We're putting small robot arms to work in labs and light assembly shops, and our pilot customers want the first units this year. I need the vehicle under the arm: a battery-driven indoor base that moves in any direction, sideways included, and spins on the spot between benches. The arm bolts on with four M8 on a 120 mm circle, its foot 480 to 620 mm above the floor. It takes 48 V, up to 600 W in bursts and about 50 W on average, and must be stopped along with the base. Payload is 80 kg including the arm.

Keep it under 800 mm long, 580 mm wide and 130 kg, so it fits the aisles and our van's tail lift. It should do 1 m/s on straight runs; sideways and turning can be slower. Floors are dry and flat, with sills up to 8 mm. A charge has to last a six-hour shift, driving about half the time, and it must recharge without anyone plugging it in. If the battery dies in an aisle, one person has to be able to push it clear, say for ten minutes. People walk around it, so work to ISO 3691-4. The arm will come off when we service the inside, and must go back within half a millimetre so that we don't re-teach it.

We'll build about 60 a year, priced in the middle of the market. Our maker is a small sheet-metal and machine shop. There's no money for dies or moulds, and their large structures come back about a millimetre out of true, so plan for that.

**Design reasoning**

## What the wheels have to carry

I size for a 110 kg vehicle, above my 100 kg estimate, plus 80 kg payload: 190 kg, or 466 N a wheel. Braking is set at 0.2 g. With the mass centre 0.5 m up and a 380 mm track, braking sideways adds 373 × 0.5 / 0.38 / 2 = 245 N, so a leading wheel carries about 710 N on a flat floor. An 8 mm sill adds up to 8 × 42 = 336 N through the 42 N/mm springs: about 1050 N before any shock.

At 0.2 g the vehicle tips only if the mass centre is above about 650 mm. That allows for the ground contact wandering 28 mm inward along a roller, and for the body leaning 3 degrees onto its stops: (190 − 28) / (0.2 + 0.05).

## Moving sideways on an imperfect floor

| Choice | Option | Result |
|---|---|---|
| Drive | Two driven wheels and castors | Can't move sideways |
| | Four steered, driven wheels | Eight motors and drives; wheels must swing before a change of direction |
| | **Four Mecanum wheels** | Four motors; all four wheels must stay loaded |
| Suspension | None | A sill unloads a wheel, and the vehicle drifts off its heading |
| | 100 mm trailing arms | At full bump the motor's tail dips about 15 mm, all the room it has over the floor |
| | **Vertical slides** | Motor stays level; the wheel's overhang loads the guides |
| Motor position | In line with the axle | Two motors are 2 × 128 = 256 mm long before any gearbox; 188 mm is free |
| | **Lengthwise, right-angle gearbox** | All four fit under the battery |

Each wheel has a 76 mm radius and eight 33 mm rollers at 45 degrees. Diagonal wheels share a hand.

## Drive torque

Accelerating 190 kg at 0.2 g takes 373 N. Rolling drag, taken as 3%, adds 56 N. That is 429 × 0.076 / 4 = 8.2 N m a wheel.

A 200 W servo gives 0.64 × 20 × 0.9 = 11.5 N m through a 20:1 gearbox. The motor's 20 A peak gives 11.5 × 20 / 6.5 = 35.4 N m, over the gearbox's rated 35, so the drives are to be set to 19 A, or 34 N m. At 3000 rpm the wheel turns at 150 rpm, or 1.19 m/s.

The 20 mm axle runs in two angular contact bearings, back to back. With the ground contact at a roller's outer end, bending at the bearing face is 1050 × 0.078, plus 34 N m from side thrust at the drive's peak: 116 N m, or about 150 MPa in C45. Fatigue at the bearing seat and the keyway is still to be worked out.

## Sprung wheel modules

An aluminium carrier slides on two 16 mm pillars. Each pillar has two ball bushes at 56 mm centres. Braking ahead on a flat floor, a front wheel carries 680 N and 93 N of outward thrust. With the contact at a roller's outer end the bushes resist 680 × 0.093 + 93 × 0.106 = 73 N m: 73 / 0.056 / 2 = 650 N each. Standard bushes, rated 774 N, would bear that, but braking on a sill raises it to about 930 N, and the drive's peak thrust there to about 1300 N. That peak thrust, 34 / 0.076 = 447 N outward and as much lengthwise, also pushes and twists the carrier. The worst bush then takes 1300 + 447 / 4 + 447 × 0.093 / 0.1 / 2 = 1620 N across and 447 / 4 + 447 × 0.106 / 0.056 / 2 = 535 N lengthwise, about 1700 N together. So the bushes are a high-load type with paired ball tracks, rated 2200 N. They run on the same 16 mm pillars, which bend under about 52 N m, or 130 MPa, and the body stays narrow. Their life has to be tested.

Two 21 N/mm springs carry each wheel, with a damper between them. Travel is 15 mm up and 5 mm down. Full payload settles the body a little over 3 mm below its drawn height, which leaves 11 mm.

The frame will be about a millimetre out. So the wheels' toe comes from dowels in holes reamed after welding, and a shim of 2 to 4 mm closes the gap between module and rail.

## Frame and arm seat

The chassis and upper frame are 30 × 30 × 2 tube. Four posts stand directly under the screws of a 15 mm plate, so the arm's load doesn't pass through the covers. The plate's top is 550 mm up.

Two 5 mm dowels, 387 mm apart, locate the plate. One enters a hole, the other a slot that takes up pitch error and heat growth. The slot and the screw holes have only 0.5 mm each way, so the post caps' dowel holes and threads must be made after welding, and their tops faced to seat the plate. Play is about 0.02 mm. The arm stays on its plate when the plate comes off.

## Seeing people and stopping

Ultrasonic sensors look out of all four sides. From 1 m/s the vehicle needs 0.145 m of reaction and 0.255 m of braking, 0.4 m in all, and the sensors trip at 0.7 m. No beam looks past a corner, so speed depends on direction:

- 1 m/s ahead and astern
- 0.6 m/s sideways
- 0.3 m/s at the fastest corner when slanting or spinning, in marked places only
- 0.05 m/s for docking, and for slanting or spinning anywhere else; the bumper's 4.5 mm of overtravel covers the 2.1 mm stop

A two-channel safety relay takes both stop buttons, the arm's stop and the bumper. A separate monitor checks the braking ramp, and cuts torque and brake supply if a wheel doesn't follow it.

## Power, and pushing it when flat

The 51.2 V, 30 Ah battery holds 1536 Wh, or 256 W over six hours. Electronics and brakes take about 110 W, driving half the time about 40 W, the arm 50 W and its converter about 5 W: 205 W in all.

The battery rises to 58.4 V on charge, so a 600 W converter holds the arm's socket at 48 V. From 48 V it draws 600 / 0.95 / 48 = 13.2 A through the arm's 16 A breaker. From 40 V, with the battery almost empty, 15.8 A is too close: the lowest voltage for a full burst has to be set from both data sheets. It is screwed to the cabinet's right wall, which takes its heat. A burst's 32 W warms its 0.9 kg by less than 3 K a minute.

Two copper contacts at the rear take 15 A from a dock. They sit 16 mm inside the bumper's face.

The spring brakes would lock a dead vehicle. A button high on the rear wall feeds them from a 1.1 Ah buffer battery: 1.1 / (4 × 0.3) is 55 minutes, say 50 in use.

## Pieces, without dies or moulds

| Pieces | Material | Process and what it asks |
|---|---|---|
| Frame tubes | S235 | Sawn and welded; rivet nuts, as the walls are too thin to tap |
| Floor tray | S235, 3 mm | Laser-cut; dowel holes reamed after welding |
| Covers | DC01, 1.5 mm | Laser-cut; corners rolled, most to about R50; painted |
| Shelf, battery tray, plug and skirt brackets | DX51D, 2 mm | Laser-cut, bent where needed; press nuts |
| Drive plates, guide sensor brackets, module shims | 5052-H32 | Laser-cut, bent where needed |
| Carriers, blocks, feet, arm plate | 6061-T6 | Milled; each carrier's bearing bore and gearbox seat in one set-up |
| Axles, hubs, bearing spacers | C45 | Turned; axle seats and spacer lengths ground |
| Wheel cheeks | S235, 4 mm | Laser-cut; eight tabs bent one by one |
| Stop surrounds, charging block | Acetal | Turned; milled |
| Cable hatch | PA12 | Powder-printed, painted |

Motors, gearboxes, rollers, bearings, dampers, battery, drives, sensors and safety devices are bought.

## Cables, assembly and service

Only the motor leads cross the suspension. They hang in free bows between motor and drive. Many other runs are clipped to rails or braces on their way up toward an equipment shelf.

The frame is welded and coated first, and the battery tray goes in. Wheel modules then slide in from the sides. Drives, upper frame, lid, wired shelf and cabinet follow; battery and skirts go on last.

For a battery change, the front skirt comes off whole after six screws, and the pack slides out forward after two more. Three cabinet covers open onto fuses, relay and speed monitor with the arm in place.

## Check against the brief

| Target | Verdict |
|---|---|
| 800 × 580 mm | Met: 721 × 515 over bumper and stop button |
| 130 kg | Met by the 100 kg estimate; to be weighed |
| Foot at 480–620 mm, four M8 on 120 | Met: 550 mm |
| 80 kg payload | To be tested: with the load centred, and before any knock on the pads, the ball bushes carry up to 1700 N of the 2200 N they are rated for, but their life isn't proven. Bush load and tipping with the arm reaching out must be worked out |
| 1 m/s | Met on straight runs: 1.19 m/s available |
| Any direction, spinning between benches | Met, but slowly: outside marked places a quarter turn takes about 13 s at 0.05 m/s |
| 8 mm sills | To be tested, sideways and from rest above all: 11 mm of travel is enough at steady speed, but hard braking on a sill can ask for 3 + 8 + 6 = 17 mm of the 15, and reach the pads. That knock on the bushes has to be calculated, and the ramp eased or the travel lengthened if they can't bear it |
| Six hours | About 205 W needed of 256 W; to be tested |
| Recharging unaided | Missed so far: the vehicle has its contacts, and needs about two hours plus taper, but the dock is still to be designed, with its charger and with sprung contacts that reach 16 mm past the bumper's face |
| Ten minutes' pushing | Brake release met: about 50 minutes; push force to be tested |
| Arm supply and stop | Met while the battery gives at least 48 V: 48 V and 600 W from a converter of its own, at 13.2 A of the breaker's 16 A, stop lines both ways |
| Arm back within 0.5 mm | Met at the plate: about 0.02 mm of play |
| ISO 3691-4 | Missed so far: the ultrasonic sensors carry no safety rating for detecting people. Safety-rated detection all round (PL d) must take over that task, and the stops must be measured, before release; until then the vehicle doesn't run among people. There's little room behind the skirts, so a place for the detectors within 800 × 580 mm is still to be found |
| Middle price | Not costed: needs prices for bought devices and the shop's hours, at 60 a year |
| First units this year | Not shown: the detectors and the dock need a schedule first |

The model lacks the safety-rated detectors and the dock.

The main trade-off is lean. Roll stiffness is 4 × 42 × 190², about 106 N m a degree, and there is no lock-out. The arm's controller must correct from the inertial sensor, and how closely that holds the arm's tip is to be tested. If it isn't close enough for the customers' work, the modules need a lock-out.

design.py (build123d, millimetres) builds the pieces and their assembly, and ends with product, the parts list, where each made piece names the folder of its shop programs. Its other words: bodies: what moves as one, the first standing still; joins: how the copies of a body hold; joints: a tree, each at 0 in the pose drawn; stops: copies that meet at the end of a range; couples: gears, screws, belts and cables; rolls: how it runs on the floor; springs: their two ends; cables: drawn only; order: each copy with the way it comes from, and how far; show: about six seconds of the product at work; along: threaded on before the wire is fixed; carries: the load of its use; yearly: how many are made in a year; spec: the ratings, loads, sizes and flows of such a product; drives: what moves each axis; tools: tool points with their payload. Part 1 of 4:

FILE: design.py
"""Omnidirectional mobile robot base: four sprung Mecanum wheel modules in a welded tube frame
under a sheet steel chassis and a cabinet with a flush plate for a small arm."""
import math

from build123d import *


# ---- Body
WIDTH, LENGTH, CORNER_R = 500, 700, 50
DECK_Z = 550
CABINET_Z = 285  # underside of the cabinet
SKIN = 1.5  # sheet of all covers
DRESSED_R = 1  # the top edges of deck and chassis lid are ground round
EDGE_BREAK = 0.3  # chamfer on the cut edges that a hand meets, made before the coat
NECK_INSET = 30  # depth of the groove under the cabinet
SKIRT_INSET = SKIN + 0.25  # the rim slides over the skirt with room for the paint
SKIRT_SEAM = 1  # the halves of skirt and rim meet at the sides
RIM_Z = 205
TONGUE_Z, TONGUE_TOP, TONGUE_FOOT, TONGUE_R = 109, 269, 160, 20
TONGUE_SLOT, TONGUE_SLOT_Z = (80, 17), 148
TONGUE_SCREWS = [(side * x, z) for x, z in ((118, 200), (73, 117)) for side in (-1, 1)]
LID_LUG, LID_LUG_L, LID_LUG_X, LID_LUG_Y, LID_LUG_SCREW = 20, 40, 118, 85, 11
LID_OPENING = (410, 576)
BUMPER_Z, BUMPER_H, BUMPER_T, BUMPER_R, BUMPER_JOINT_X, BUMPER_GAP = 39, 22, 9, 3, 76, 1
BUMPER_BASE, BUMPER_OVERTRAVEL, BUMPER_WEB, BUMPER_TRIP, BUMPER_WALL = 1, 4.5, 0.8, 1.5, 1.5  # its section, from the skirt outward
BUMPER_LEAD_Y = 128  # each length has a lead through its flank

# ---- Fittings of the skirt; x as seen by someone who faces that end
LENS_Z, LENS_H, LENS_T, LENS_TAIL, LENS_LAP = 154, 26, 4, 11, 4
SONAR_X, SONAR_Z, SONAR_D, SONAR_THREAD, SONAR_L = 146, 140, 23, 18, 40
SONAR_THREAD_L = SONAR_L - 5  # the lead leaves its back along the axis
SIDE_SONAR_Y, SIDE_SONAR_Z = 185, 188  # two on each flank, above the wheels; their beams meet and span its whole length
LOW_STOP = (-82, 80)

# ---- Service panel, a pan behind a window of the rear skirt: all that it carries lies within the bumper
PANEL, PANEL_Z, PANEL_GAP, PANEL_WINDOW, SWITCH_Z = (256, 126), 127, 1.25, (200, 114), 153
ISOLATOR, ISOLATOR_THREAD, ISOLATOR_DEEP, POLE_PITCH = (-60, SWITCH_Z), 22, 58, (16, 24)
ISOLATOR_BODY, ISOLATOR_SCREWS, ISOLATOR_TAP = 50, 36, 9  # four M4 take the switching torque
SOUNDER, SOUNDER_THREAD, SOUNDER_DEEP = (64, SWITCH_Z), 22, 30
CHARGE_Z, CHARGE_BLOCK, CHARGE_SCREW_X, CHARGE_WINDOW = 97, (130, 46, 14), 56, (94, 26)
CONTACT, CONTACT_X, CONTACT_SUNK, CONTACT_R, CONTACT_EDGE = (36, 30, 12), 27, 8, 5, 1
BOSS_D, BOSS_L, BOSS_THREAD_L, PAD_SCREW_X, PAD_THREAD_L = 12, 9, 10, 12.5, 7.5
LUG_T, LUG_BARREL, WAVE_WASHER, EARTH_WASHER = 1, 10, (10, 5.3, 0.5), (16, 8.4, 0.5)  # ring terminals; DIN 137, M5 and M8
CONTACT_POCKET = (CONTACT[0] + 0.4, CONTACT[1] + 0.4)

# ---- Fittings of the cabinet
PLATE, PLATE_T, PLATE_R, PLATE_GAP = 308, 15, 8, 1
ARM_CIRCLE, PLATE_SINK = 120, 8.5  # four M8 for the arm's foot
PLATE_DOWEL_D, PLATE_DOWEL_L, PLATE_DOWEL_IN, PLATE_DOWEL_RISE, PLATE_DOWEL_HOLE = 5, 16, 8, 6, (5.03, 8)  # ISO 2338
PLATE_SLOT_L = 6  # the second dowel has 0.5 each way along the line between the two
DECK_STOP_Y = -253
SURROUND_D, SURROUND_H, SURROUND_R, SURROUND_BORE, SURROUND_FLARE, SURROUND_DEEP, SURROUND_FLOOR = 55, 3, 2, 43, 3, 18, 3
SURROUND_THREAD, SURROUND_PITCH, SURROUND_THREAD_L, SURROUND_BODY = 48, 1.5, 13, 46
RING_NUT_D, RING_NUT_H = 55, 8
STOP_HOLE, STOP_THREAD, STOP_HEAD, STOP_RISE, STOP_TRAVEL, STOP_DEEP, STOP_BLOCK = 22.3, 22, 40, 33, 5, 40, 28  # IEC 60947-5-1, 22 mm
STOP_NOTCH_W, STOP_NOTCH_OVER = 3.2, 24.1  # the key notch of that standard
STOP_CROWN, STOP_RIB_L, STOP_POLE = 1.5, 10, 10
RESET, RESET_D, RESET_H, RESET_THREAD, RESET_DEEP = (-162, 297), 23, 11, 16, 28
SOCKETS = ((140, 292), (185, 292))
SOCKET_FLANGE, SOCKET_FLANGE_T, SOCKET_PITCH, SOCKET_BODY, SOCKET_H, SOCKET_DEEP, SOCKET_MOUTH = 26, 2.5, 20, 18, 11, 18, 8
HATCH_Y, HATCH, HATCH_H, HATCH_OPENING, HATCH_SLOT = 291, (176, 78), 3, (150, 52), (122, 10)
HATCH_WELL, HATCH_DEEP, HATCH_WALL, HATCH_PLAY = (160, 58), 20, 2, 0.5
HATCH_NOSE_R, HATCH_OPEN, HATCH_LEDGE, HATCH_BELLY, BRUSH_W = 5, 95, (6, 14, 4), 5, 20
SPRING_PIN_D, SPRING_PIN_L, SPRING_PIN_WALL, SPRING_PIN_CHAMFER, SPRING_PIN_SLOT = 3, 16, 0.6, 0.6, 0.36  # ISO 8752
HATCH_AXIS = (-HATCH_OPENING[1] / 2 + HATCH_PLAY + HATCH_NOSE_R, HATCH_H - HATCH_NOSE_R)
SCREEN_Z, SCREEN, SCREEN_PROUD, SCREEN_MASK, SCREEN_LIT, SCREEN_LIT_UP = 418, (252, 196), 4, (233, 186), (188, 144), 3
SCREEN_CASE, SCREEN_DEEP, SCREEN_SCREWS, MASK_T, LCD, LCD_ROOM = (234, 178), 40, (212, 100), 1, (198, 154, 5), 1.5
GASKET, GASKET_W, GASKET_T, GASKET_GROOVE = (248, 192), 5, 3, 2  # foam, squeezed by a third
FAN, FAN_S, FAN_T, FAN_PITCH, FAN_BORE, FAN_HUB = (130, 430), 80, 25, 71.5, 76.4, 35  # rear wall
COVER_X, COVER_Z, COVER_OPENING, COVER_LAP = -55, 425, (220, 150), 16  # in the rear wall over the fuses, and in the middle of each side
RELEASE, RELEASE_THREAD, RELEASE_DEEP = (130, 505), 22, 35  # rear wall, under the hand that pushes the vehicle
ARM_CONVERTER, ARM_CONVERTER_YZ, ARM_CONVERTER_SCREWS = (110, 110, 45), (222, 375), (90, 90)  # on the right wall, which takes its heat
ARM_CONVERTER_TAP, ARM_CONVERTER_POLE = 9, 30
AERIAL, AERIAL_D, AERIAL_L, AERIAL_THREAD, AERIAL_SHANK = (235, 290), 14, 22, 10, 8  # one each side, hanging in the groove
VENT_W, VENT_PITCH, VENT_COUNT, GUARD_T = 4, 8, 9, 3

# ---- Nuts for thin walls
RIVET_NUT_HOLE = 6  # in the tubes
RIVET_NUT_D = 4  # thread
RIVET_NUT_BODY = 5.9  # body diameter
RIVET_NUT_HEAD = 9  # head diameter
RIVET_NUT_HT = 1  # head thickness
RIVET_NUT_L = 11  # whole length before setting
RIVET_NUT_TL = 4.5  # threaded length, at the far end
RIVET_NUT_NECK = 4.7  # bore of the thin-walled neck
PRESS_NUT = {2.5: (4.2, 6.3, 1.5), 3: (4.2, 6.3, 1.5), 4: (5.4, 7.9, 2), 5: (6.4, 8.7, 2)}  # in sheet: hole, body, height
PRESS_HOLE, PRESS_SHANK = {d: sizes[0] for d, sizes in PRESS_NUT.items()}, 0.9

# ---- Grommets of the bumper's leads
RUBBER_GROMMET_HOLE = 6  # hole in the panel
RUBBER_GROMMET_T = SKIN  # through the skirt
RUBBER_GROMMET_BORE = 4  # bore, for the cable
RUBBER_GROMMET_OD = 9  # flange diameter
RUBBER_GROMMET_F = 1.5  # flange thickness, each side
RUBBER_GROMMET_H = RUBBER_GROMMET_T + 2 * RUBBER_GROMMET_F  # height over all
RUBBER_GROMMET_SKIN = 0  # skin that closes the bore at the outer face, 0 if open

# ---- Frames
TUBE, TUBE_WALL, TUBE_R = 30, 2, 3
POST = 145  # rails and posts from the centre: they stand under the plate's screws
CLEARANCE, FLOOR_T, FLOOR_INSET = 30, 3, 4  # the floor's edge backs skirt and bumper
FLOOR_Z = CLEARANCE + FLOOR_T
FRAME_Z = 254  # top of the rails
RAIL_Z = FRAME_Z - TUBE / 2
FRAME_SEAT = FRAME_Z + RIVET_NUT_HT  # what is screwed to a tube stands on the heads of its rivet nuts
LID_Z = FRAME_SEAT + SKIN
END_Y, MID_Y = 306, 175  # cross tubes of the chassis
CROSS_L = 2 * POST - TUBE
CORNER_POST_X = (CROSS_L - TUBE) / 2
END_SEAT = END_Y + TUBE / 2 + RIVET_NUT_HT
PANEL_INSET = LENGTH / 2 - END_SEAT - SKIN
CROSS_NUT, POST_NUT_Z = 60, (80, 174)  # rivet nuts: from a tube's middle, and above the floor
ACCESS_D = 15  # holes in the braces, over the foot bolts and the shelf screws
FOOT, FOOT_T, FOOT_BOLT = (44, 90), 6, 32
ACCESS_X = POST - FOOT_BOLT
CAP_T = 12
POST_TOP = DECK_Z - PLATE_T - CAP_T
LUG_Z = POST_TOP + RIVET_NUT_HT
SHELF_Z, SHELF_W, SHELF_FRONT, SHELF_REAR = 335, 256, -280, 300
BUSH_D, BUSH_PLAY = 14, 0.2
EARTH_Y = 258  # a bush of its own in the left rail takes the bond of the 0 V rail
RAIL_CLIPS = (-270, -145, 145, 270)
BRACKET_T, BRACKET_L, BRACKET_SCREW, BRACKET_FOOT, BRACKET_H = 2, 240, 100, 24, 32  # 2 mm sheet for all brackets
SKIRT_SCREW_Y, SKIRT_SCREW_Z = (20, 85), 57  # in the flanks, above the bumper
BRACKET_IN = 14  # floor screws from the skirt
LUG_L, LUG_WEB = 150, 14

# ---- Wheel modules; x runs outward from the centre plane
TRACK, WHEELBASE, WHEEL_R = 380, 440, 76
BUMP, REBOUND = 15, 5  # travel from the ride height without load
ROLLERS, ROLLER_CIRCLE_R, ROLLER_L, SPINDLE_L, SPINDLE_D = 8, 59.5, 78, 80, 10
CHEEK_T, CHEEK_GAP, CHEEK_R = 4, 72, 44
TAB_W, TAB_OUT, TAB_HOLE = 14, 5.5, 5.3  # a tab reaches only so far past its roller's axis, and stays 3.5 inside the tread
HUB_D, HUB_FLANGE, HUB_WAIST, HUB_PILOT, HUB_CIRCLE, HUB_SCREWS, HUB_RECESS, HUB_SEAT = 64, 10, 38, 34, 50, 6, 27, 48
END_WASHER = (23, 8.4, 4)  # DIN 6340, M8
HUB_L = CHEEK_GAP + 2 * CHEEK_T
HUB_X = TRACK / 2 - HUB_L / 2
BEARING_BORE, BEARING_D, BEARING_W, BEARING_SPLIT = 20, 47, 14, 28.6  # 7204 B, back to back
SPACER_D, SPACER_L, SPACER_BORE, OUTER_SPACER_D = 26, 10, BEARING_BORE + 0.2, BEARING_D - 0.2
CLIP_T, CLIP_GROOVE, CLIP_SLOT = 1.75, 49.5, 1.85  # DIN 472, 47
CARRIER_X, CARRIER_T, CARRIER_W, BELLY, SADDLE, WING_LOW, WING_HIGH = 94, 50, 136, 32, 59, -17, 82  # heights from the axle
SHOULDER_T, SHOULDER_D = 4, 41
OUTER_BEARING_X = CARRIER_X + CARRIER_T - SHOULDER_T - BEARING_W
INNER_BEARING_X = OUTER_BEARING_X - SPACER_L - BEARING_W
FLANGE, PILOT_D, PILOT_H, FLANGE_CIRCLE, SHAFT_D, SHAFT_L = 60, 50, 3, 70, 14, 30  # 60 mm servo flange
FLANGE_PITCH = FLANGE_CIRCLE / math.sqrt(2)
GEAR_SCREW_GRIP, PILOT_DEEP = 30, PILOT_H + 0.5
RATIO, GEARBOX_L, GEARBOX_NECK, OUTPUT_D, INPUT_D = 20, 90, 70, 24, 22
CLAMP_D, CLAMP_L, CLAMP_Z, CLAMP_SCREW = 38, 14, 6, (11.5, 6)  # coupling on the motor shaft
MOTOR_X = CARRIER_X - GEARBOX_L + FLANGE / 2
MOTOR_L, BRAKE_L, ENCODER_L, MOTOR_PLUG, MOTOR_PLUG_AT, ENCODER_PLUG_AT = 72, 32, 24, 14, 50, 116
MOTOR_PLUG_L = 22  # angled: its lead leaves toward the motor's rear
AXLE_TAIL, COLLAR_D, COLLAR_L, AXLE_SEAT = 32, 26, 4, 46
AXLE_X = INNER_BEARING_X - COLLAR_L - AXLE_TAIL
AXLE_JOURNAL = HUB_X - INNER_BEARING_X
AXLE_L = AXLE_TAIL + COLLAR_L + AXLE_JOURNAL + AXLE_SEAT
TIGHT_FIT, SLIP_FIT = 0.01, 0.03  # k5 in the bearings and the gearbox; clearance in the hub, at pilots and round the bonded bushes
TAIL_KEY, HUB_KEY = (5, 20, 3, 2.3), (6, 32, 3.5, 2.8)  # DIN 6885 A: width, length, depth in shaft, depth in hub
TAIL_KEY_AT, HUB_KEY_AT = 14, AXLE_L - 22
PILLAR_D, PILLAR_X, PILLAR_Y = 16, 125, 50
BALL_BUSH_D, BALL_BUSH_L, BALL_BUSH_PITCH = 26, 36, 56  # high-load type; two on each pillar take the wheel's overhang as a couple
BUSH_SPACER = (BALL_BUSH_D - 0.2, 20, BALL_BUSH_PITCH - BALL_BUSH_L)
BUSH_STACK = BALL_BUSH_PITCH + BALL_BUSH_L
PILLAR_WAY, PILLAR_THREAD_L, AXLE_THREAD_L, SHAFT_CHAMFER = PILLAR_D + 2, 14, 19, 1
BLOCK_X, BLOCK_W, BLOCK_T, BLOCK_SEAT, BLOCK_SINK, BLOCK_BOLT = 105, 55, 17, 6, 7, 22
SHIM, SHIM_T, SHIM_OUT = (30, 64), 3, 5  # its thickness is picked to suit the welded frame, 2 to 4
BLOCK_Z = FRAME_Z - TUBE - SHIM_T - BLOCK_T
PILLAR_FOOT, PILLAR_FOOT_X, PILLAR_FOOT_SEAT, PILLAR_FOOT_SINK, PILLAR_FOOT_SCREW = (52, 128, 15), 95, 4, 6.5, 15
PILLAR_FOOT_WEB, PILLAR_FOOT_GAP = 4, 2 * BELLY + 8
DOWEL_D, DOWEL_L, DOWEL_X, NOTCH_PLAY, NOTCH_FLARE = 6, 10, 100, 0.2, 2  # ISO 2338
PILLAR_Z = FLOOR_Z + PILLAR_FOOT[2] - PILLAR_FOOT_SEAT
PILLAR_L = BLOCK_Z + BLOCK_SEAT - PILLAR_Z
PAD_T, REBOUND_PAD, BUMP_PAD = 6, (27, 16.4), (20, 6.4)
SPRING_D, SPRING_WIRE, SPRING_COILS, SPRING_FREE, SPRING_SEAT = 28, 3.5, 5, 54, 2  # 21 N/mm
SPRING_POCKET = SPRING_D + 2
SPRING_Z = WHEEL_R + WING_HIGH - SPRING_SEAT
SPRING_L = BLOCK_Z - SPRING_Z
DAMPER_D, DAMPER_ROD, DAMPER_STUD, DAMPER_THREAD_L, DAMPER_GUIDE = 20, 6, 10, 12, 12
DAMPER_L = BLOCK_Z - (WHEEL_R + SADDLE + PAD_T + BUMP)
WHEEL_NOTCH_X, WHEEL_NOTCH = HUB_X - 2, 146

# ---- Battery, drives and sensors
BATTERY, BATTERY_EARS, BATTERY_PLAY = (170, 510, 90), (256, 3, 40), 1  # it slides out at the front
BATTERY_Y, BATTERY_Z = -END_SEAT - BATTERY_EARS[1], POST_NUT_Z[1] - BATTERY[2] / 2
TRAY_FRONT, TRAY_REAR, TRAY_FLANGE_L, TRAY_BOLT_Y, TRAY_SHOULDER = -300, 150, 180, 70, 60
LIP_ROOT, LIP_L, LIP_ANGLE, LIP_INSET = 5, 15, 20, 16  # flared lips at the tray's mouth, between the front posts
PLUG, PLUG_NOSE, PLUG_BACK, PLUG_FLANGE, PLUG_SCREW, PLUG_PITCH, PLUG_FLOAT = (48, 20), 14, 19, (76, 26, 3), 31, 12, 1
PLUG_PIN_D, PLUG_PIN_L, BATTERY_SOCKET, SIGNAL_PIN_D, SIGNAL_ROW = 6, 10, 9, 2, 6.5
PLUG_Y, PLUG_BRACKET_W = MID_Y + TUBE / 2 + 1 + BRACKET_T, 150
DRIVE_PLATE_X, DRIVE_PLATE_T, DRIVE_PLATE_L, DRIVE_PLATE_H, DRIVE_PLATE_FOOT, DRIVE_PLATE_SCREW = 196, 3, 220, 172, 25, (16, 85)
DRIVE, DRIVE_Y, DRIVE_Z, DRIVE_SCREW, DRIVE_PLUG = (76, 112, 34), 60, 131, 62, 10
DRIVE_MOTOR_PLUG, DRIVE_ENCODER_PLUG, DRIVE_SUPPLY_PLUG, DRIVE_CAN_PLUG, DRIVE_PLUG_OUT, DRIVE_SAFETY_OUT = -36, -6, 24, 8, 22, 10
DRIVE_PLUG_W = 30  # the encoder's plug is angled: its lead leaves toward the wheel
POWER_BOW_R, ENCODER_BOW_R = 40, 32  # slack of the two leads that follow the suspension
GUIDE, GUIDE_X, GUIDE_Y, GUIDE_SCREW, GUIDE_FOOT, GUIDE_BOLT, GUIDE_BRACKET_W = (120, 22, 20), 120, 271, 40, 90, 79, 28
BOX, BOX_PORTS, BOX_PITCH, BOX_PLUG, BOX_TRUNK, BOX_SCREW, BOX_GRIP = (190, 26, 18), 12, 13, 24, 30, 86, 4

# ---- Equipment shelf
SHELF_TOP = SHELF_Z + RIVET_NUT_HT + BRACKET_T
DIN_W, DIN_H, DIN_L, DIN_SCREW, POWER_RAIL_Y, CONTROL_RAIL_Y = 35, 7.5, 244, 100, 215, 80  # EN 60715
SHORT_RAIL, SHORT_RAIL_L, SHORT_RAIL_SCREW = (99, -78), 52, 18  # beside the board
DIN = {  # x, y, width, depth, height of the terminals, height, poles
    "Arm breaker": (111, POWER_RAIL_Y, 18, 80, 45, 62, 1),
    "Fuse holder": (82, POWER_RAIL_Y, 36, 80, 45, 62, 2),
    "Contactor-1": (38, POWER_RAIL_Y, 45, 80, 60, 85, 3),
    "Contactor-2": (-9, POWER_RAIL_Y, 45, 80, 60, 85, 3),
    "Precharge module": (-44, POWER_RAIL_Y, 18, 80, 45, 62, 1),
    "Bus terminals": (-89, POWER_RAIL_Y, 64, 64, 40, 48, 7),
    "Converter 24 V": (101, CONTROL_RAIL_Y, 40, 100, 70, 90, 2),
    "Converter 12 V": (63, CONTROL_RAIL_Y, 32, 90, 70, 90, 2),
    "Buffer battery": (27, CONTROL_RAIL_Y, 36, 100, 70, 90, 1),
    "Control terminals": (-17, CONTROL_RAIL_Y, 48, 64, 35, 42, 4),
    "Brake chopper": (-58, CONTROL_RAIL_Y, 30, 100, 70, 90, 1),
    "Safety relay": (-98, CONTROL_RAIL_Y, 45, 100, 70, 95, 5),
    "Speed monitor": (*SHORT_RAIL, 45, 100, 70, 95, 3),
}
GROMMET_AT, GROMMET_HOLE = (-ISOLATOR[0], 270), 40
COMPUTER, COMPUTER_AT, COMPUTER_SCREWS, COMPUTER_PLUGS = (150, 110, 50), (0, -218), (164, 80), 28
RADIO, RADIO_AT, RADIO_SCREW, RADIO_PLUG_X, RADIO_PLUG_H = (80, 34, 25), (-40, 279), 47, 28, 12
IMU, IMU_SCREW = (36, 36, 16), 25
BOARD, BOARD_T, BOARD_AT, BOARD_HOLES, STANDOFF_H = (140, 100), 1.6, (0, -78), (130, 90), 12
BOARD_Z = SHELF_TOP - BRACKET_T + STANDOFF_H
BOARD_SOCKETS = {"supply": (-16, 42), "CAN": (-62, -31.5), "screen": (40, -42), "front": (-62, -7.5), "rear": (-62, 23), "safety": (-48, 42),
                 "release": (-30, 42), "IMU": (8, 42), "fan": (42, 42), "battery": (62, 25), "Ethernet": (-15, -36)}
LOOP_D, LOOP_T, LOOP_OFF = 25, 1.5, 22  # harness clip

# ---- Standard sizes by thread
PITCH = {2.5: 0.45, 3: 0.5, 4: 0.7, 5: 0.8, 6: 1, 8: 1.25}
CLEAR = {2.5: 2.9, 3: 3.4, 4: 4.5, 5: 5.5, 6: 6.6, 8: 9}
COUNTERBORE = {4: 8, 5: 10, 6: 11, 8: 14.5}
CAP_HEAD = {4: (7, 3), 5: (8.5, 4), 6: (10, 5), 8: (13, 6)}  # ISO 4762: head, key
BUTTON_HEAD = {2.5: (4.7, 1.5), 3: (5.7, 2), 4: (7.6, 2.5), 5: (9.5, 3), 6: (10.5, 4)}  # ISO 7380
LEAD_IN = 0.5
PANEL_PLAY = 0.5
LOOSE_M4 = CLEAR[5]  # where a cover is set true before it is tightened

LOW = (Align.CENTER, Align.CENTER, Align.MIN)
HIGH = (Align.CENTER, Align.CENTER, Align.MAX)
BOTH = (-1, 1)
FLIP = Rot(180, 0, 0)


# ================================================================ Features that many pieces share
def facing(at, way, across=None):
    """A place whose z points this way."""
    return Plane(origin=at, x_dir=across, z_dir=way).location


def plan(inset, wall=0):
    """The body's outline moved in by inset; with wall, a band of that thickness."""
    with BuildSketch() as outline:
        RectangleRounded(WIDTH - 2 * inset, LENGTH - 2 * inset, CORNER_R - inset)
        if wall:
            RectangleRounded(WIDTH - 2 * (inset + wall), LENGTH - 2 * (inset + wall), CORNER_R - inset - wall, mode=Mode.SUBTRACT)
    return outline.sketch


def skin(part, inset):
    """The faces of a band that follow the body's outline moved in by inset."""
    outline = plan(inset).wire()
    return [face for face in part.faces() if all(outline.distance_to((corner.X, corner.Y, 0)) < 0.01 for corner in face.vertices())]


def cut_edges(*faces):
    """The edges round these faces and their openings, without the round holes, which screws and fittings cover."""
    edges = [edge for face in faces for edge in face.edges()]
    return [edge for edge in edges if edges.count(edge) == 1 and not edge.is_closed]


def corner_band(inner, thick):
    """A band round the front right corner's centre, with a straight tail at each end."""
    with BuildSketch() as band:
        Circle(inner + thick)
        Circle(inner, mode=Mode.SUBTRACT)
        Rectangle(2 * inner, 2 * inner, align=(Align.MIN, Align.MAX), mode=Mode.INTERSECT)
        with Locations((inner + thick / 2, LENS_TAIL / 2)):
            Rectangle(thick, LENS_TAIL)
        with Locations((-LENS_TAIL / 2, -inner - thick / 2)):
            Rectangle(LENS_TAIL, thick)
    return band.sketch


def bent(points, thick):
    """Section of a strip along these mid-line corners, bent on an inner radius of one thickness."""
    points = [Vector(p) for p in points]
    ways = [(b - a).normalized() for a, b in zip(points, points[1:])]
    normals = [Vector(-w.Y, w.X) for w in ways]
    shifts = [normals[0], *((a + b) / (1 + a.dot(b)) for a, b in zip(normals, normals[1:])), normals[-1]]
    left, right = ([p + s * (side * thick / 2) for p, s in zip(points, shifts)] for side in (1, -1))
    with BuildSketch() as section:
        Polygon(*right, *reversed(left), align=None)
        for k in range(1, len(points) - 1):
            inner, outer = (left[k], right[k]) if ways[k - 1].cross(ways[k]).Z > 0 else (right[k], left[k])
            fillet(section.vertices().sort_by_distance(inner)[0], thick)
            fillet(section.vertices().sort_by_distance(outer)[0], 2 * thick)
    return section.sketch


def hat(top, height, foot, thick):
    """Mid line of a hat section that stands on z = 0, from its outer sizes."""
    half = [(foot, thick / 2), ((top - thick) / 2, thick / 2), ((top - thick) / 2, height - thick / 2)]
    return [(-x, z) for x, z in half] + half[::-1]


def bore(d, deep):
    """A hole downward from each current location."""
    Cylinder(d / 2, deep, align=HIGH, mode=Mode.SUBTRACT)


def seat(d, deep):
    """A bore with a lead-in chamfer."""
    bore(d, deep)
    Cone(d / 2, d / 2 + LEAD_IN, LEAD_IN, align=HIGH, mode=Mode.SUBTRACT)


def tapped(d, deep):
    """A blind thread, its core drilled three pitches deeper."""
    bore(d, deep)
    bore(d - PITCH[d], deep + 3 * PITCH[d])


def tube_section():
    with BuildSketch() as section:
        RectangleRounded(TUBE, TUBE, TUBE_R)
        RectangleRounded(TUBE - 2 * TUBE_WALL, TUBE - 2 * TUBE_WALL, TUBE_R - TUBE_WALL, mode=Mode.SUBTRACT)
    return section.sketch


def front(x, z, inset=0):
    """A place on the front face, z pointing out of it."""
    return facing((x, inset - LENGTH / 2, z), (0, -1, 0), (1, 0, 0))


def rear(x, z, inset=0):
    return Rot(0, 0, 180) * front(x, z, inset)


def flank(y, z, inset=0):
    """A place on the right side, z pointing out of it."""
    return facing((WIDTH / 2 - inset, y, z), (1, 0, 0), (0, 1, 0))


def surround_hole():
    """Its flat keeps the cup of a stop button from turning."""
    with BuildSketch() as hole:
        Circle((SURROUND_THREAD + PANEL_PLAY) / 2)
        with Locations(((SURROUND_BODY + PANEL_PLAY) / 2, 0)):
            Rectangle(SURROUND_THREAD, SURROUND_THREAD, align=(Align.MIN, Align.CENTER), mode=Mode.SUBTRACT)
    return hole.sketch


def grid(pitch_x, pitch_y):
    return [(i * pitch_x / 2, j * pitch_y / 2) for i in BOTH for j in BOTH]


# ================================================================ Chassis frame
SLEEVE_Y = [side * WHEELBASE / 2 + k * BLOCK_BOLT for side in BOTH for k in BOTH]
BUSH_Y = [side * POST + k * FOOT_BOLT for side in BOTH for k in BOTH] + [side * TRAY_BOLT_Y for side in BOTH]
SKIRT_IN = SKIRT_INSET + SKIN
SIDES = [Rot(0, 0, turn) * Pos(reach / 2 - SKIRT_IN, 0, 0) for turn, reach in ((0, WIDTH), (90, LENGTH), (180, WIDTH), (270, LENGTH))]
BRACKETS = SIDES[::2]
SKIRT_HOLES = [side * y for side in BOTH for y in SKIRT_SCREW_Y]
BRACKET_SCREWS = [tuple((place * Pos(-BRACKET_IN, side * BRACKET_SCREW)).position)[:2] for place in BRACKETS for side in BOTH]
PLATE_SCREWS = grid(2 * (DRIVE_PLATE_X + DRIVE_PLATE_SCREW[0]), 2 * DRIVE_PLATE_SCREW[1])
GUIDES = [Rot(0, 0, turn) * Pos(0, -reach) for turn, reach in ((0, GUIDE_Y), (180, GUIDE_Y), (90, GUIDE_X), (270, GUIDE_X))]
GUIDE_BOLTS = [tuple((place * Pos(side * GUIDE_BOLT, 0)).position)[:2] for place in GUIDES for side in BOTH]
FLOOR_DOWELS = [(x, y + side * PILLAR_Y) for x, y in grid(2 * DOWEL_X, WHEELBASE) for side in BOTH]
FLOOR_NUTS = BRACKET_SCREWS + PLATE_SCREWS + GUIDE_BOLTS


def make_side_rail():
    with BuildPart() as rail:
        extrude(Plane.XZ * tube_section(), amount=END_Y + TUBE / 2, both=True)
        with Locations(*[(0, y, TUBE / 2) for y in (*SLEEVE_Y, *BUSH_Y, EARTH_Y)]):
            bore(BUSH_D, TUBE)
        with Locations(*[(0, side * END_Y, TUBE / 2) for side in BOTH]):
            bore(RIVET_NUT_HOLE, TUBE_WALL)  # for the chassis lid
        with Locations(*[facing((-TUBE / 2, y, 0), (-1, 0, 0)) for y in RAIL_CLIPS]):
            bore(RIVET_NUT_HOLE, TUBE_WALL)  # for harness clips
    return rail.part


def drilled_tube(at):
    with BuildPart() as tube:
        extrude(Plane.YZ * tube_section(), amount=CROSS_L / 2, both=True)
        with Locations(*[(side * at, 0, TUBE / 2) for side in BOTH]):
            bore(RIVET_NUT_HOLE, TUBE_WALL)  # they also vent the tube in welding
    return tube.part


def make_cross_tube():
    return drilled_tube(CROSS_NUT)


def make_shelf_bearer():
    with BuildPart() as tube:
        add(drilled_tube(ACCESS_X))
        with Locations(*[facing((side * BOX_SCREW, -TUBE / 2, 0), (0, -1, 0)) for side in BOTH]):
            bore(RIVET_NUT_HOLE, TUBE_WALL)  # for a distribution box
    return tube.part


def make_brace():
    with BuildPart() as tube:
        extrude(Plane.YZ * tube_section(), amount=CROSS_L / 2, both=True)
        with Locations(*[(side * ACCESS_X, 0, TUBE / 2) for side in BOTH]):
            bore(ACCESS_D, TUBE)  # a straight driver passes here
        with Locations(*[(side * CROSS_NUT, 0, TUBE / 2) for side in BOTH]):
            bore(RIVET_NUT_HOLE, TUBE_WALL)  # for a deck lug
        with Locations(*[facing((side * CROSS_NUT, -TUBE / 2, 0), (0, -1, 0)) for side in BOTH]):
            bore(RIVET_NUT_HOLE, TUBE_WALL)  # for harness clips
    return tube.part


def make_corner_post():
    with BuildPart() as post:
        extrude(tube_section(), amount=FRAME_Z - 2 * TUBE - FLOOR_Z)
        with Locations(*[facing((0, -TUBE / 2, z - FLOOR_Z - TUBE), (0, -1, 0)) for z in POST_NUT_Z]):
            bore(RIVET_NUT_HOLE, TUBE_WALL)  # for the battery's ears and the service panel
    return post.part


def make_upper_post():
    length = POST_TOP - FRAME_Z - FOOT_T
    with BuildPart() as post:
        extrude(tube_section(), amount=length)
        with Locations(facing((TUBE / 2, 0, length / 2), (1, 0, 0))):
            bore(4, TUBE_WALL)  # vent
    return post.part


def frame_insert(hole):
    with BuildPart() as insert:
        Cylinder((BUSH_D - BUSH_PLAY) / 2, TUBE, align=HIGH)
        chamfer(insert.edges().filter_by(GeomType.CIRCLE), LEAD_IN)
        bore(hole, TUBE)
    return insert.part


def make_frame_bush():
    return frame_insert(8)  # M8


def make_frame_sleeve():
    return frame_insert(CLEAR[8])  # keeps the module's bolt from crushing the rail


def make_floor_tray(broken=True):
    with BuildPart() as floor:
        extrude(plan(FLOOR_INSET), amount=-FLOOR_T)
        with BuildSketch():
            with GridLocations(2 * WHEEL_NOTCH_X + 2 * WHEEL_R, WHEELBASE, 2, 2):
                RectangleRounded(2 * WHEEL_R, WHEEL_NOTCH, 6)  # open to the side: the wheels come off outward
            with Locations(*GUIDES):
                RectangleRounded(GUIDE[0] + 20, GUIDE[1] + 10, 6)  # keeps steel away from the guide sensors
            with GridLocations(0, 2 * VENT_PITCH, 1, VENT_COUNT):
                SlotOverall(GUIDE[0], VENT_PITCH)  # air inlet under the motors
        extrude(amount=-FLOOR_T, mode=Mode.SUBTRACT)
        with Locations(*grid(2 * PILLAR_X, WHEELBASE)), Locations(*grid(2 * PILLAR_FOOT_SCREW, 2 * PILLAR_Y)):
            bore(CLEAR[6], FLOOR_T)
        with Locations(*FLOOR_NUTS):
            bore(PRESS_HOLE[5], FLOOR_T)
        with Locations(*FLOOR_DOWELS):
            bore(DOWEL_D, FLOOR_T)  # H7
        if broken:
            chamfer(cut_edges(floor.faces().sort_by(Axis.Z)[0]), EDGE_BREAK)
    return floor.part


def make_skirt_bracket():
    t = BRACKET_T
    with BuildPart() as bracket:
        extrude(Plane.XZ * bent([(-BRACKET_FOOT, t / 2), (-t / 2, t / 2), (-t / 2, BRACKET_H)], t), amount=BRACKET_L / 2, both=True)
        with Locations(*[(-BRACKET_IN, side * BRACKET_SCREW, t) for side in BOTH]):
            bore(CLEAR[5], t)
        with Locations(*[facing((0, y, SKIRT_SCREW_Z - FLOOR_Z), (1, 0, 0)) for y in SKIRT_HOLES]):
            bore(PRESS_HOLE[4], t)  # for both skirts
    return bracket.part


# ================================================================ Upper frame
def make_post_foot():
    with BuildPart() as foot:
        with BuildSketch():
            RectangleRounded(*FOOT, 6)
            with GridLocations(0, 2 * FOOT_BOLT, 1, 2):
                Circle(CLEAR[8] / 2, mode=Mode.SUBTRACT)
        extrude(amount=FOOT_T)
    return foot.part


def make_post_cap():
    with BuildPart() as cap:
        with BuildSketch():
            RectangleRounded(TUBE, TUBE, TUBE_R)
        extrude(amount=CAP_T)
        Hole(8 / 2)  # M8
        with Locations((-PLATE_DOWEL_IN, -PLATE_DOWEL_IN)):
            Hole(PLATE_DOWEL_D / 2)  # H7
    return cap.part


PLATE_DOWELS = [(side * (POST - PLATE_DOWEL_IN),) * 2 for side in BOTH]


def dowel_slot():
    """Its flanks clock the plate; its length takes up the error of the dowels' pitch, and the plate's growth with heat."""
    with BuildSketch() as slot, Locations(PLATE_DOWELS[1]):
        SlotOverall(PLATE_SLOT_L, PLATE_DOWEL_HOLE[0], rotation=45)
    return slot.sketch


def make_mounting_plate():
    with BuildPart() as plate:
        with BuildSketch():
            RectangleRounded(PLATE, PLATE, PLATE_R)
        extrude(amount=-PLATE_T)
        chamfer(plate.edges().group_by(Axis.Z)[-1], LEAD_IN)
        with Locations(*grid(2 * POST, 2 * POST)):
            CounterBoreHole(CLEAR[8] / 2, COUNTERBORE[8] / 2, PLATE_SINK)
        with PolarLocations(ARM_CIRCLE / 2, 4, 45):
            Hole(8 / 2)  # M8
        chamfer([mouth.edge() for mouth in plate.faces().sort_by(Axis.Z)[-1].inner_wires()], EDGE_BREAK)
        with Locations(Pos(*PLATE_DOWELS[0], -PLATE_T) * FLIP):
            seat(*PLATE_DOWEL_HOLE)  # plate and arm go back where they were
        extrude(Plane.XY.offset(-PLATE_T) * dowel_slot(), amount=PLATE_DOWEL_HOLE[1], mode=Mode.SUBTRACT)
        chamfer(plate.faces().sort_by(Axis.Z)[0].inner_wires().sort_by_distance((*PLATE_DOWELS[1], -PLATE_T))[0].edges(), LEAD_IN)
    return plate.part


RAIL_NUTS = [(side * DIN_SCREW, y) for y in (POWER_RAIL_Y, CONTROL_RAIL_Y) for side in BOTH] + [(SHORT_RAIL[0] + side * SHORT_RAIL_SCREW, SHORT_RAIL[1]) for side in BOTH]
CASE_NUTS = ([(COMPUTER_AT[0] + x, COMPUTER_AT[1] + y) for x, y in grid(*COMPUTER_SCREWS)]
             + [(RADIO_AT[0] + side * RADIO_SCREW, RADIO_AT[1]) for side in BOTH] + [(side * IMU_SCREW, 0) for side in BOTH])
SHELF_NUTS = RAIL_NUTS + CASE_NUTS
STANDOFFS = [(BOARD_AT[0] + x, BOARD_AT[1] + y) for x, y in grid(*BOARD_HOLES)]


def make_shelf():
    with BuildPart() as shelf:
        with BuildSketch():
            with Locations((0, (SHELF_FRONT + SHELF_REAR) / 2)):
                RectangleRounded(SHELF_W, SHELF_REAR - SHELF_FRONT, 8)
        extrude(amount=-BRACKET_T)
        with Locations(*grid(2 * ACCESS_X, 2 * POST)):
            bore(CLEAR[4], BRACKET_T)
        with Locations(GROMMET_AT):
            bore(GROMMET_HOLE, BRACKET_T)
        with Locations(*SHELF_NUTS):
            bore(PRESS_HOLE[4], BRACKET_T)
        with Locations(*STANDOFFS):
            bore(PRESS_HOLE[3], BRACKET_T)
    return shelf.part


# ================================================================ Suspension
def make_carrier():
    """Origin: on the axle, in the face that carries the gearbox."""
    pillars = [(PILLAR_X - CARRIER_X, side * PILLAR_Y) for side in BOTH]
    with BuildPart() as carrier:
        with BuildSketch(Plane.YZ):
            with Locations((0, (WING_LOW + WING_HIGH) / 2)):
                Rectangle(CARRIER_W, WING_HIGH - WING_LOW)
            Rectangle(2 * BELLY, 2 * BELLY)
            with Locations((0, WING_HIGH)):
                Rectangle(2 * BELLY, 2 * (WING_HIGH - SADDLE), mode=Mode.SUBTRACT)  # room for the damper
        extrude(amount=CARRIER_T)
        with Locations(facing((0, 0, 0), (-1, 0, 0))):
            seat(PILOT_D, PILOT_DEEP)  # H7, centres the gearbox
            with Locations((0, 0, -PILOT_DEEP)):
                seat(BEARING_D, CARRIER_T - SHOULDER_T - PILOT_DEEP)  # J7
            with Locations((0, 0, CARRIER_X - INNER_BEARING_X + CLIP_SLOT)):
                bore(CLIP_GROOVE, CLIP_SLOT)
            bore(SHOULDER_D, CARRIER_T)
        with Locations(facing((CARRIER_T, 0, 0), (1, 0, 0), (0, 1, 0))), Locations(*grid(FLANGE_PITCH, FLANGE_PITCH)):
            bore(CLEAR[5], CARRIER_T)
            bore(COUNTERBORE[5], CARRIER_T - GEAR_SCREW_GRIP)
        with Locations(*[Pos(x, y, WING_LOW) * FLIP for x, y in pillars]):
            seat(BALL_BUSH_D + SLIP_FIT, BUSH_STACK)  # F7: a press fit would tighten the balls
        with Locations(*[(x, y, WING_HIGH) for x, y in pillars]):
            bore(PILLAR_WAY, WING_HIGH - WING_LOW)
            bore(SPRING_POCKET, SPRING_SEAT)
        with Locations((PILLAR_X - CARRIER_X, 0, SADDLE)):
            tapped(DAMPER_ROD, DAMPER_THREAD_L)
    return carrier.part


def make_top_block():
    """Origin: in its underside, on the damper's axis."""
    with BuildPart() as block:
        with Locations((BLOCK_X + BLOCK_W / 2 - PILLAR_X, 0)):
            Box(BLOCK_W, CARRIER_W, BLOCK_T, align=LOW)
        fillet(block.edges().filter_by(Axis.Z), 6)
        with GridLocations(0, PILLAR_Y, 1, 3):
            with Locations(FLIP):
                seat(PILLAR_D, BLOCK_SEAT)  # H7, for two pillars and the damper's spigot
            with Locations((0, 0, BLOCK_T)):
                bore(CLEAR[6], BLOCK_T)
                bore(COUNTERBORE[6], BLOCK_SINK)
        with Locations(*[(POST - PILLAR_X, side * BLOCK_BOLT, BLOCK_T) for side in BOTH]):
            bore(8, BLOCK_T)  # M8
    return block.part


def make_block_shim():
    """Origin: under the rail's middle. It goes in after the module, which so has room to slide in."""
    with BuildPart() as shim:
        with BuildSketch():
            with Locations((SHIM_OUT, 0)):
                RectangleRounded(*SHIM, 3)  # clear of the cross tube's weld
            with GridLocations(0, 2 * BLOCK_BOLT, 1, 2):
                Circle(CLEAR[8] / 2, mode=Mode.SUBTRACT)
        extrude(amount=SHIM_T)
    return shim.part


def pillar_foot_plan():
    """Two flared notches find the dowels in the floor, which stop the module and set its toe."""
    edge, half = PILLAR_FOOT_X - PILLAR_X, (DOWEL_D + NOTCH_PLAY) / 2
    with BuildSketch() as outline:
        with Locations((edge, 0)):
            RectangleRounded(*PILLAR_FOOT[:2], 4, align=(Align.MIN, Align.CENTER))
        with Locations((edge, 0)), GridLocations(0, 2 * PILLAR_Y, 1, 2):
            SlotCenterToCenter(2 * (DOWEL_X - PILLAR_FOOT_X), 2 * half, mode=Mode.SUBTRACT)
            RegularPolygon(half + NOTCH_FLARE, 4, mode=Mode.SUBTRACT)
    return outline.sketch


def make_pillar_foot():
    """One bar holds both pillars parallel. Origin: in its underside, midway between them."""
    high = PILLAR_FOOT[2]
    with BuildPart() as foot:
        extrude(pillar_foot_plan(), amount=high)
        with Locations((0, 0, PILLAR_FOOT_WEB)):
            Box(2 * PILLAR_FOOT[0], PILLAR_FOOT_GAP, high, align=LOW, mode=Mode.SUBTRACT)  # room for the carrier's belly
        with GridLocations(0, 2 * PILLAR_Y, 1, 2):
            with Locations((0, 0, high)):
                seat(PILLAR_D, PILLAR_FOOT_SEAT)  # H7
                bore(CLEAR[6], high)
                with GridLocations(2 * PILLAR_FOOT_SCREW, 0, 2, 1):
                    bore(6, high)  # M6
            with Locations(FLIP):
                bore(COUNTERBORE[6], PILLAR_FOOT_SINK)
    return foot.part


def make_pillar():
    with BuildPart() as pillar:
        Cylinder(PILLAR_D / 2, PILLAR_L, align=LOW)  # h6, hardened
        chamfer(pillar.edges().filter_by(GeomType.CIRCLE), SHAFT_CHAMFER)
        with Locations(Pos(0, 0, PILLAR_L), FLIP):
            tapped(6, PILLAR_THREAD_L)
    return pillar.part


def ring(outer, inner, height):
    with BuildPart() as part:
        with BuildSketch():
            Circle(outer / 2)
            Circle(inner / 2, mode=Mode.SUBTRACT)
        extrude(amount=height)
    return part.part


def make_spring():
    return ring(SPRING_D, SPRING_D - 2 * SPRING_WIRE, SPRING_L)


def make_rebound_pad():
    return ring(*REBOUND_PAD, PAD_T)


def make_bump_pad():
    return ring(*BUMP_PAD, PAD_T)


def make_ball_bush():
    with BuildPart() as bush:
        Cylinder(BALL_BUSH_D / 2, BALL_BUSH_L, align=LOW)
        chamfer(bush.edges().filter_by(GeomType.CIRCLE), LEAD_IN)
        Hole(PILLAR_D / 2 + 0.02)
    return bush.part


def make_bush_spacer():
    return spacer_ring(*BUSH_SPACER)


def make_damper_body():
    with BuildPart() as damper:
        Cylinder(DAMPER_D / 2, DAMPER_L, align=HIGH)
        Cylinder(PILLAR_D / 2 - SLIP_FIT, BLOCK_SEAT, align=LOW)
        chamfer(damper.edges().group_by(Axis.Z)[-1], LEAD_IN)
        with Locations((0, 0, BLOCK_SEAT)):
            bore(6, 14)  # M6
        with Locations(Pos(0, 0, -DAMPER_L) * FLIP):
            bore(DAMPER_ROD + 0.1, DAMPER_GUIDE + REBOUND + BUMP + 4)
    return damper.part


def make_damper_rod():
    """Its stud is screwed into the carrier with thread locker; the spanner flats are left off"""
    with BuildPart() as rod:
        with Locations((0, 0, -DAMPER_STUD)):
            Cylinder(DAMPER_ROD / 2, DAMPER_STUD + PAD_T + BUMP + REBOUND + DAMPER_GUIDE, align=LOW)
        chamfer(rod.edges().filter_by(GeomType.CIRCLE), LEAD_IN)
    return rod.part


# ================================================================ Axle and drive
def make_axle():
    """Along z from the end of its tail."""
    with BuildPart() as axle:
        z = 0
        for d, length in ((SHAFT_D + TIGHT_FIT, AXLE_TAIL), (COLLAR_D, COLLAR_L), (BEARING_BORE + TIGHT_FIT, AXLE_JOURNAL - SPACER_L),
                          (BEARING_BORE - SLIP_FIT, AXLE_SEAT + SPACER_L)):
            with Locations((0, 0, z)):
                Cylinder(d / 2, length, align=LOW)
            z += length
        ends = axle.edges().filter_by(GeomType.CIRCLE).group_by(Axis.Z)
        chamfer(ends[0] + ends[-1], SHAFT_CHAMFER)
        for d, at, (width, length, deep, _) in ((SHAFT_D, TAIL_KEY_AT, TAIL_KEY), (BEARING_BORE, HUB_KEY_AT, HUB_KEY)):
            with BuildSketch(Plane((d / 2, 0, at), (0, 0, 1), (1, 0, 0))):
                SlotOverall(length, width)
            extrude(amount=-deep, mode=Mode.SUBTRACT)
        with Locations((0, 0, AXLE_L)):
            tapped(8, AXLE_THREAD_L)
    return axle.part


def spacer_ring(outer, inner, length=SPACER_L):
    with BuildPart() as spacer:
        Cylinder(outer / 2, length, align=LOW)
        Hole(inner / 2)
        chamfer(spacer.edges().filter_by(GeomType.CIRCLE), LEAD_IN)
    return spacer.part


def make_spacer():
    return spacer_ring(SPACER_D, SPACER_BORE)


def make_outer_spacer():
    """Ground in one lot with the spacers of the inner rings, so that the bearings keep their preload."""
    return spacer_ring(OUTER_SPACER_D, SHOULDER_D)


def make_key(width, length):
    with BuildPart() as key:
        with BuildSketch():
            SlotOverall(length, width)
        extrude(amount=width)
    return key.part


def make_bearing_inner():
    return ring(BEARING_SPLIT, BEARING_BORE, BEARING_W)


def make_bearing_outer():
    return ring(BEARING_D, BEARING_SPLIT + 0.1, BEARING_W)

def make_circlip():
    with BuildPart() as clip:
        with BuildSketch():
            Circle(CLIP_GROOVE / 2)
            with Locations((0, -0.9)):
                Circle(CLIP_GROOVE / 2 - 3.5, mode=Mode.SUBTRACT)
            with Locations((0, -21.3)), GridLocations(12.3, 0, 2, 1):
                Circle(2.9)  # lugs
                Circle(1.25, mode=Mode.SUBTRACT)
            Circle(CLIP_GROOVE / 2, mode=Mode.INTERSECT)
            Rectangle(7.3, CLIP_GROOVE, align=(Align.CENTER, Align.MAX), mode=Mode.SUBTRACT)
        extrude(amount=CLIP_T)
    return clip.part


def keyed_bore(d, key, deep):
    bore(d, deep)
    Box(d / 2 + key[3], key[0], deep, align=(Align.MIN, Align.CENTER, Align.MAX), mode=Mode.SUBTRACT)


def make_gearbox():
    """Origin: in the output face; the input points to +y."""
    axis = FLANGE / 2 - GEARBOX_L
    motor_face = facing((0, GEARBOX_NECK, axis), (0, 1, 0), (1, 0, 0))
    with BuildPart() as case:
        with Locations((0, 0, axis)):
            Box(FLANGE, FLANGE, FLANGE)  # bevel stage
        chamfer(case.edges().filter_by(Axis.Z), 4)
        Cylinder(FLANGE / 2 - 2, GEARBOX_L - FLANGE, align=HIGH)  # planetary stage
        with Locations(motor_face):
            Cylinder(FLANGE / 2 - 4, GEARBOX_NECK - FLANGE / 2, align=HIGH)
        with BuildSketch(Plane.XY, Plane(motor_face)):
            RectangleRounded(FLANGE, FLANGE, 4)
        extrude(amount=-12)
        Cylinder(PILOT_D / 2 - SLIP_FIT, PILOT_H, align=LOW)
        with Locations(Pos(), motor_face), Locations(*grid(FLANGE_PITCH, FLANGE_PITCH)):
            bore(5, 12)  # M5
        with Locations((0, 0, PILOT_H)):
            bore(OUTPUT_D + 0.1, PILOT_H - axis + 12)
        with Locations(motor_face):
            seat(PILOT_D, PILOT_H + 1)
            bore(INPUT_D + 0.1, GEARBOX_NECK)
            bore(CLAMP_D + 2, CLAMP_Z + CLAMP_L + 1)
        with Locations(facing((-FLANGE / 2, GEARBOX_NECK - CLAMP_Z - CLAMP_L / 2, axis + CLAMP_SCREW[0]), (-1, 0, 0))):
            bore(9, FLANGE / 2)  # way to the clamp screw
    return case.part


def make_gearbox_output():
    with BuildPart() as output, Locations((0, 0, PILOT_H)):
        Cylinder(OUTPUT_D / 2, PILOT_H + GEARBOX_L - FLANGE / 2 + 11.9, align=HIGH)
        keyed_bore(SHAFT_D, TAIL_KEY, AXLE_TAIL + 1)
    return output.part


CLAMP_SCREW_AT = facing((*CLAMP_SCREW, CLAMP_Z + CLAMP_L / 2), (0, 1, 0))


def make_gearbox_input():
    """Origin: in the motor's face, like the motor's pieces."""
    with BuildPart() as sleeve:
        with Locations(Pos(0, 0, CLAMP_Z) * FLIP):
            Cylinder(INPUT_D / 2, GEARBOX_NECK - OUTPUT_D / 2 - CLAMP_Z - 0.5, align=HIGH)
            Cylinder(CLAMP_D / 2, CLAMP_L, align=HIGH)
            seat(SHAFT_D, SHAFT_L - CLAMP_Z + 1)
            Box(CLAMP_D, 1.5, CLAMP_L + 4, align=(Align.MIN, Align.CENTER, Align.MAX), mode=Mode.SUBTRACT)  # slit
        with Locations(CLAMP_SCREW_AT):
            Cylinder(COUNTERBORE[4] / 2, CLAMP_D, align=LOW, mode=Mode.SUBTRACT)
            bore(CLEAR[4], CLAMP_SCREW[1])
            bore(4, CLAMP_D)  # M4
    return sleeve.part


def motor_section():
    with BuildSketch() as section:
        Rectangle(FLANGE, FLANGE)
        with Locations(*grid(FLANGE, FLANGE)):
            RectangleRounded(22, 22, 5, mode=Mode.SUBTRACT)  # room for the flange screws and their driver
    return section.sketch


def make_motor():
    with BuildPart() as motor:
        extrude(motor_section(), amount=-MOTOR_L)
        with BuildSketch():
            RectangleRounded(FLANGE, FLANGE, 4)
        extrude(amount=-7)
        Cylinder(PILOT_D / 2 - SLIP_FIT, PILOT_H, align=LOW)
        with Locations((FLANGE / 2 + MOTOR_PLUG / 2, 0, -MOTOR_PLUG_AT)):
            Box(MOTOR_PLUG, 20, MOTOR_PLUG_L)  # keyed plug for the phases and the brake
        with Locations(*grid(FLANGE_PITCH, FLANGE_PITCH)):
            bore(CLEAR[5], 7)
        with Locations((0, 0, PILOT_H)):
            bore(SHAFT_D + 0.1, MOTOR_L + PILOT_H)
    return motor.part


def make_motor_brake():
    with BuildPart() as brake:
        extrude(Plane.XY.offset(-MOTOR_L) * motor_section(), amount=-BRAKE_L)
        Hole(SHAFT_D / 2 + 0.05)
    return brake.part


def make_motor_encoder():
    with BuildPart() as encoder:
        with Locations((0, 0, -MOTOR_L - BRAKE_L)):
            Cylinder(FLANGE / 2 - 2, ENCODER_L, align=HIGH)
            fillet(encoder.edges().group_by(Axis.Z)[0], 3)
            bore(SHAFT_D + 0.1, 12.1)
        with Locations((FLANGE / 2 + MOTOR_PLUG, 0, -ENCODER_PLUG_AT)):
            Box(MOTOR_PLUG + 5, 16, 14, align=(Align.MAX, Align.CENTER, Align.CENTER))  # keyed plug
    return encoder.part


def make_motor_shaft():
    with BuildPart() as shaft:
        with Locations((0, 0, SHAFT_L)):
            Cylinder(SHAFT_D / 2, SHAFT_L + MOTOR_L + BRAKE_L + 12, align=HIGH)
        chamfer(shaft.edges().group_by(Axis.Z)[-1], LEAD_IN)
    return shaft.part


# ================================================================ Mecanum wheel
def make_hub():
    """Along z from its inner end."""
    with BuildPart() as hub:
        Cylinder(HUB_PILOT / 2, HUB_L, align=LOW)
        chamfer(hub.edges().filter_by(GeomType.CIRCLE), LEAD_IN)
        with Locations((0, 0, HUB_L / 2)):
            Cylinder(HUB_WAIST / 2, CHEEK_GAP)
        with Locations(Pos(0, 0, HUB_L - CHEEK_T), Pos(0, 0, CHEEK_T) * FLIP):
            Cylinder(HUB_D / 2, HUB_FLANGE, align=HIGH)
            with PolarLocations(HUB_CIRCLE / 2, HUB_SCREWS):
                bore(6, HUB_FLANGE)  # M6
        with Locations((0, 0, HUB_L)):
            seat(HUB_RECESS, HUB_L - HUB_SEAT)
        with Locations(FLIP):
            seat(BEARING_BORE, HUB_SEAT)  # H7
            keyed_bore(BEARING_BORE, HUB_KEY, HUB_SEAT)
    return hub.part


def roller_place(hand):
    """The first roller, in the wheel's own frame: z is the axle, and the roller lies at 45 degrees to it."""
    return facing((ROLLER_CIRCLE_R, 0, 0), (0, hand, 1), (1, 0, 0))


def cheek(hand):
    """Origin: in its inner face. Each arm ends in a tab, bent 45 degrees, that stands square to its roller."""
    t, slant = CHEEK_T, math.sqrt(0.5)
    knee = SPINDLE_L / 2 / slant - CHEEK_GAP / 2 + t / 2 * math.tan(math.pi / 8)
    root = knee - 1.5 * t * math.tan(math.pi / 8)  # where the bend begins
    eye = (SPINDLE_L / 2 + t / 2) * slant
    inner, outer = ROLLER_CIRCLE_R + TAB_OUT - TAB_W, ROLLER_CIRCLE_R + TAB_OUT
    roller_end = Pos(0, 0, -CHEEK_GAP / 2) * roller_place(hand) * Pos(0, 0, SPINDLE_L / 2 + t)
    with BuildPart() as arm:
        extrude(Plane.YZ.offset(inner) * bent([(hand * (root - t), t / 2), (hand * knee, t / 2), (hand * eye, eye - CHEEK_GAP / 2)], t), amount=TAB_W, dir=(1, 0, 0))
        with BuildSketch():
            Polygon(*[(x, hand * y) for x, y in ((0, 0), (CHEEK_R - 2, -6), (outer, 4), (outer, root), (inner, root), (0, root - 2 * t))][::hand], align=None)
        extrude(amount=t)
        with Locations(roller_end):
            with Locations((TAB_OUT - TAB_W / 2, 0)):
                Cylinder(TAB_W / 2, t, align=HIGH)
            bore(TAB_HOLE, t)
    with BuildPart() as plate:
        Cylinder(CHEEK_R, t, align=LOW)
        with PolarLocations(0, ROLLERS):
            add(arm.part)
        Hole(HUB_PILOT / 2 + 0.1)
        with PolarLocations(HUB_CIRCLE / 2, HUB_SCREWS):
            Hole(CLEAR[6] / 2)
    return plate.part


def make_right_hand_cheek():
    return cheek(1)


def make_left_hand_cheek():
    return cheek(-1)


def make_roller():
    """Its crown keeps the wheel's outline round."""
    end = WHEEL_R * math.cos(math.pi / ROLLERS) - ROLLER_CIRCLE_R + 0.3
    with BuildPart() as roller:
        with BuildSketch(Plane.XZ):
            with BuildLine():
                ThreePointArc((end, -ROLLER_L / 2), (WHEEL_R - ROLLER_CIRCLE_R, 0), (end, ROLLER_L / 2))
                Polyline((end, ROLLER_L / 2), (SPINDLE_D / 2 + 0.05, ROLLER_L / 2), (SPINDLE_D / 2 + 0.05, -ROLLER_L / 2), (end, -ROLLER_L / 2))
            make_face()
        revolve(axis=Axis.Z)
    return roller.part


def make_roller_spindle():
    with BuildPart() as spindle:
        Cylinder(SPINDLE_D / 2, SPINDLE_L)
        with Locations(Pos(0, 0, SPINDLE_L / 2), FLIP * Pos(0, 0, SPINDLE_L / 2)):
            bore(5, 12)  # M5
    return spindle.part


# ================================================================ Battery, drives and floor sensors
def make_battery_tray():
    """A trough that hangs between the side rails and carries the battery from the frame's mouth on; origin on the rails' top."""
    t, deep, wide = BRACKET_T, FRAME_Z + 2 * BRACKET_T - BATTERY_Z, BATTERY[0] + 2 * (BATTERY_PLAY + BRACKET_T)
    section = [(x, t - z) for x, z in hat(wide, deep, POST + TUBE / 2, t)]
    floor, low, flange = t - deep, -TUBE / 2 - TRAY_SHOULDER, TRAY_FLANGE_L / 2
    flare = Vector(LIP_L, 0).rotate(Axis.Z, -LIP_ANGLE)
    lip = bent([(0, t / 2), (LIP_ROOT, t / 2), flare + (LIP_ROOT, t / 2)], t)
    with BuildPart() as tray:
        extrude(Plane.XZ.offset(-TRAY_REAR) * bent(section, t), amount=TRAY_REAR - TRAY_FRONT, dir=(0, -1, 0))
        with BuildSketch(Plane.YZ):  # the flanges end short of the upper frame's feet, and the walls pass under the cross tubes
            for side, end in ((-1, TRAY_FRONT), (1, TRAY_REAR + t)):
                Polygon(*[(side * flange, t), (side * flange, -TUBE / 2), (side * (flange + TRAY_SHOULDER), low), (end, low), (end, t)][::side], align=None)
        extrude(amount=WIDTH / 2, both=True, mode=Mode.SUBTRACT)
        extrude(Plane((0, TRAY_FRONT, floor), (0, -1, 0), (-1, 0, 0)) * lip, amount=wide / 2 - LIP_INSET, both=True)
        for side in BOTH:
            extrude(Plane((side * wide / 2, TRAY_FRONT, (floor + LIP_INSET + low) / 2), (0, -1, 0), (0, 0, -side)) * lip, amount=(low - floor - LIP_INSET) / 2, both=True)
        with Locations(*[(x, y, t) for x, y in grid(2 * POST, 2 * TRAY_BOLT_Y)]):
            bore(CLEAR[8], t)
        with Locations(*[(x, y, t) for x, y in grid(2 * GUIDE_X, 2 * GUIDE_BOLT)]):
            bore(ACCESS_D, t)  # a straight driver passes to the side sensors' brackets
    return tray.part
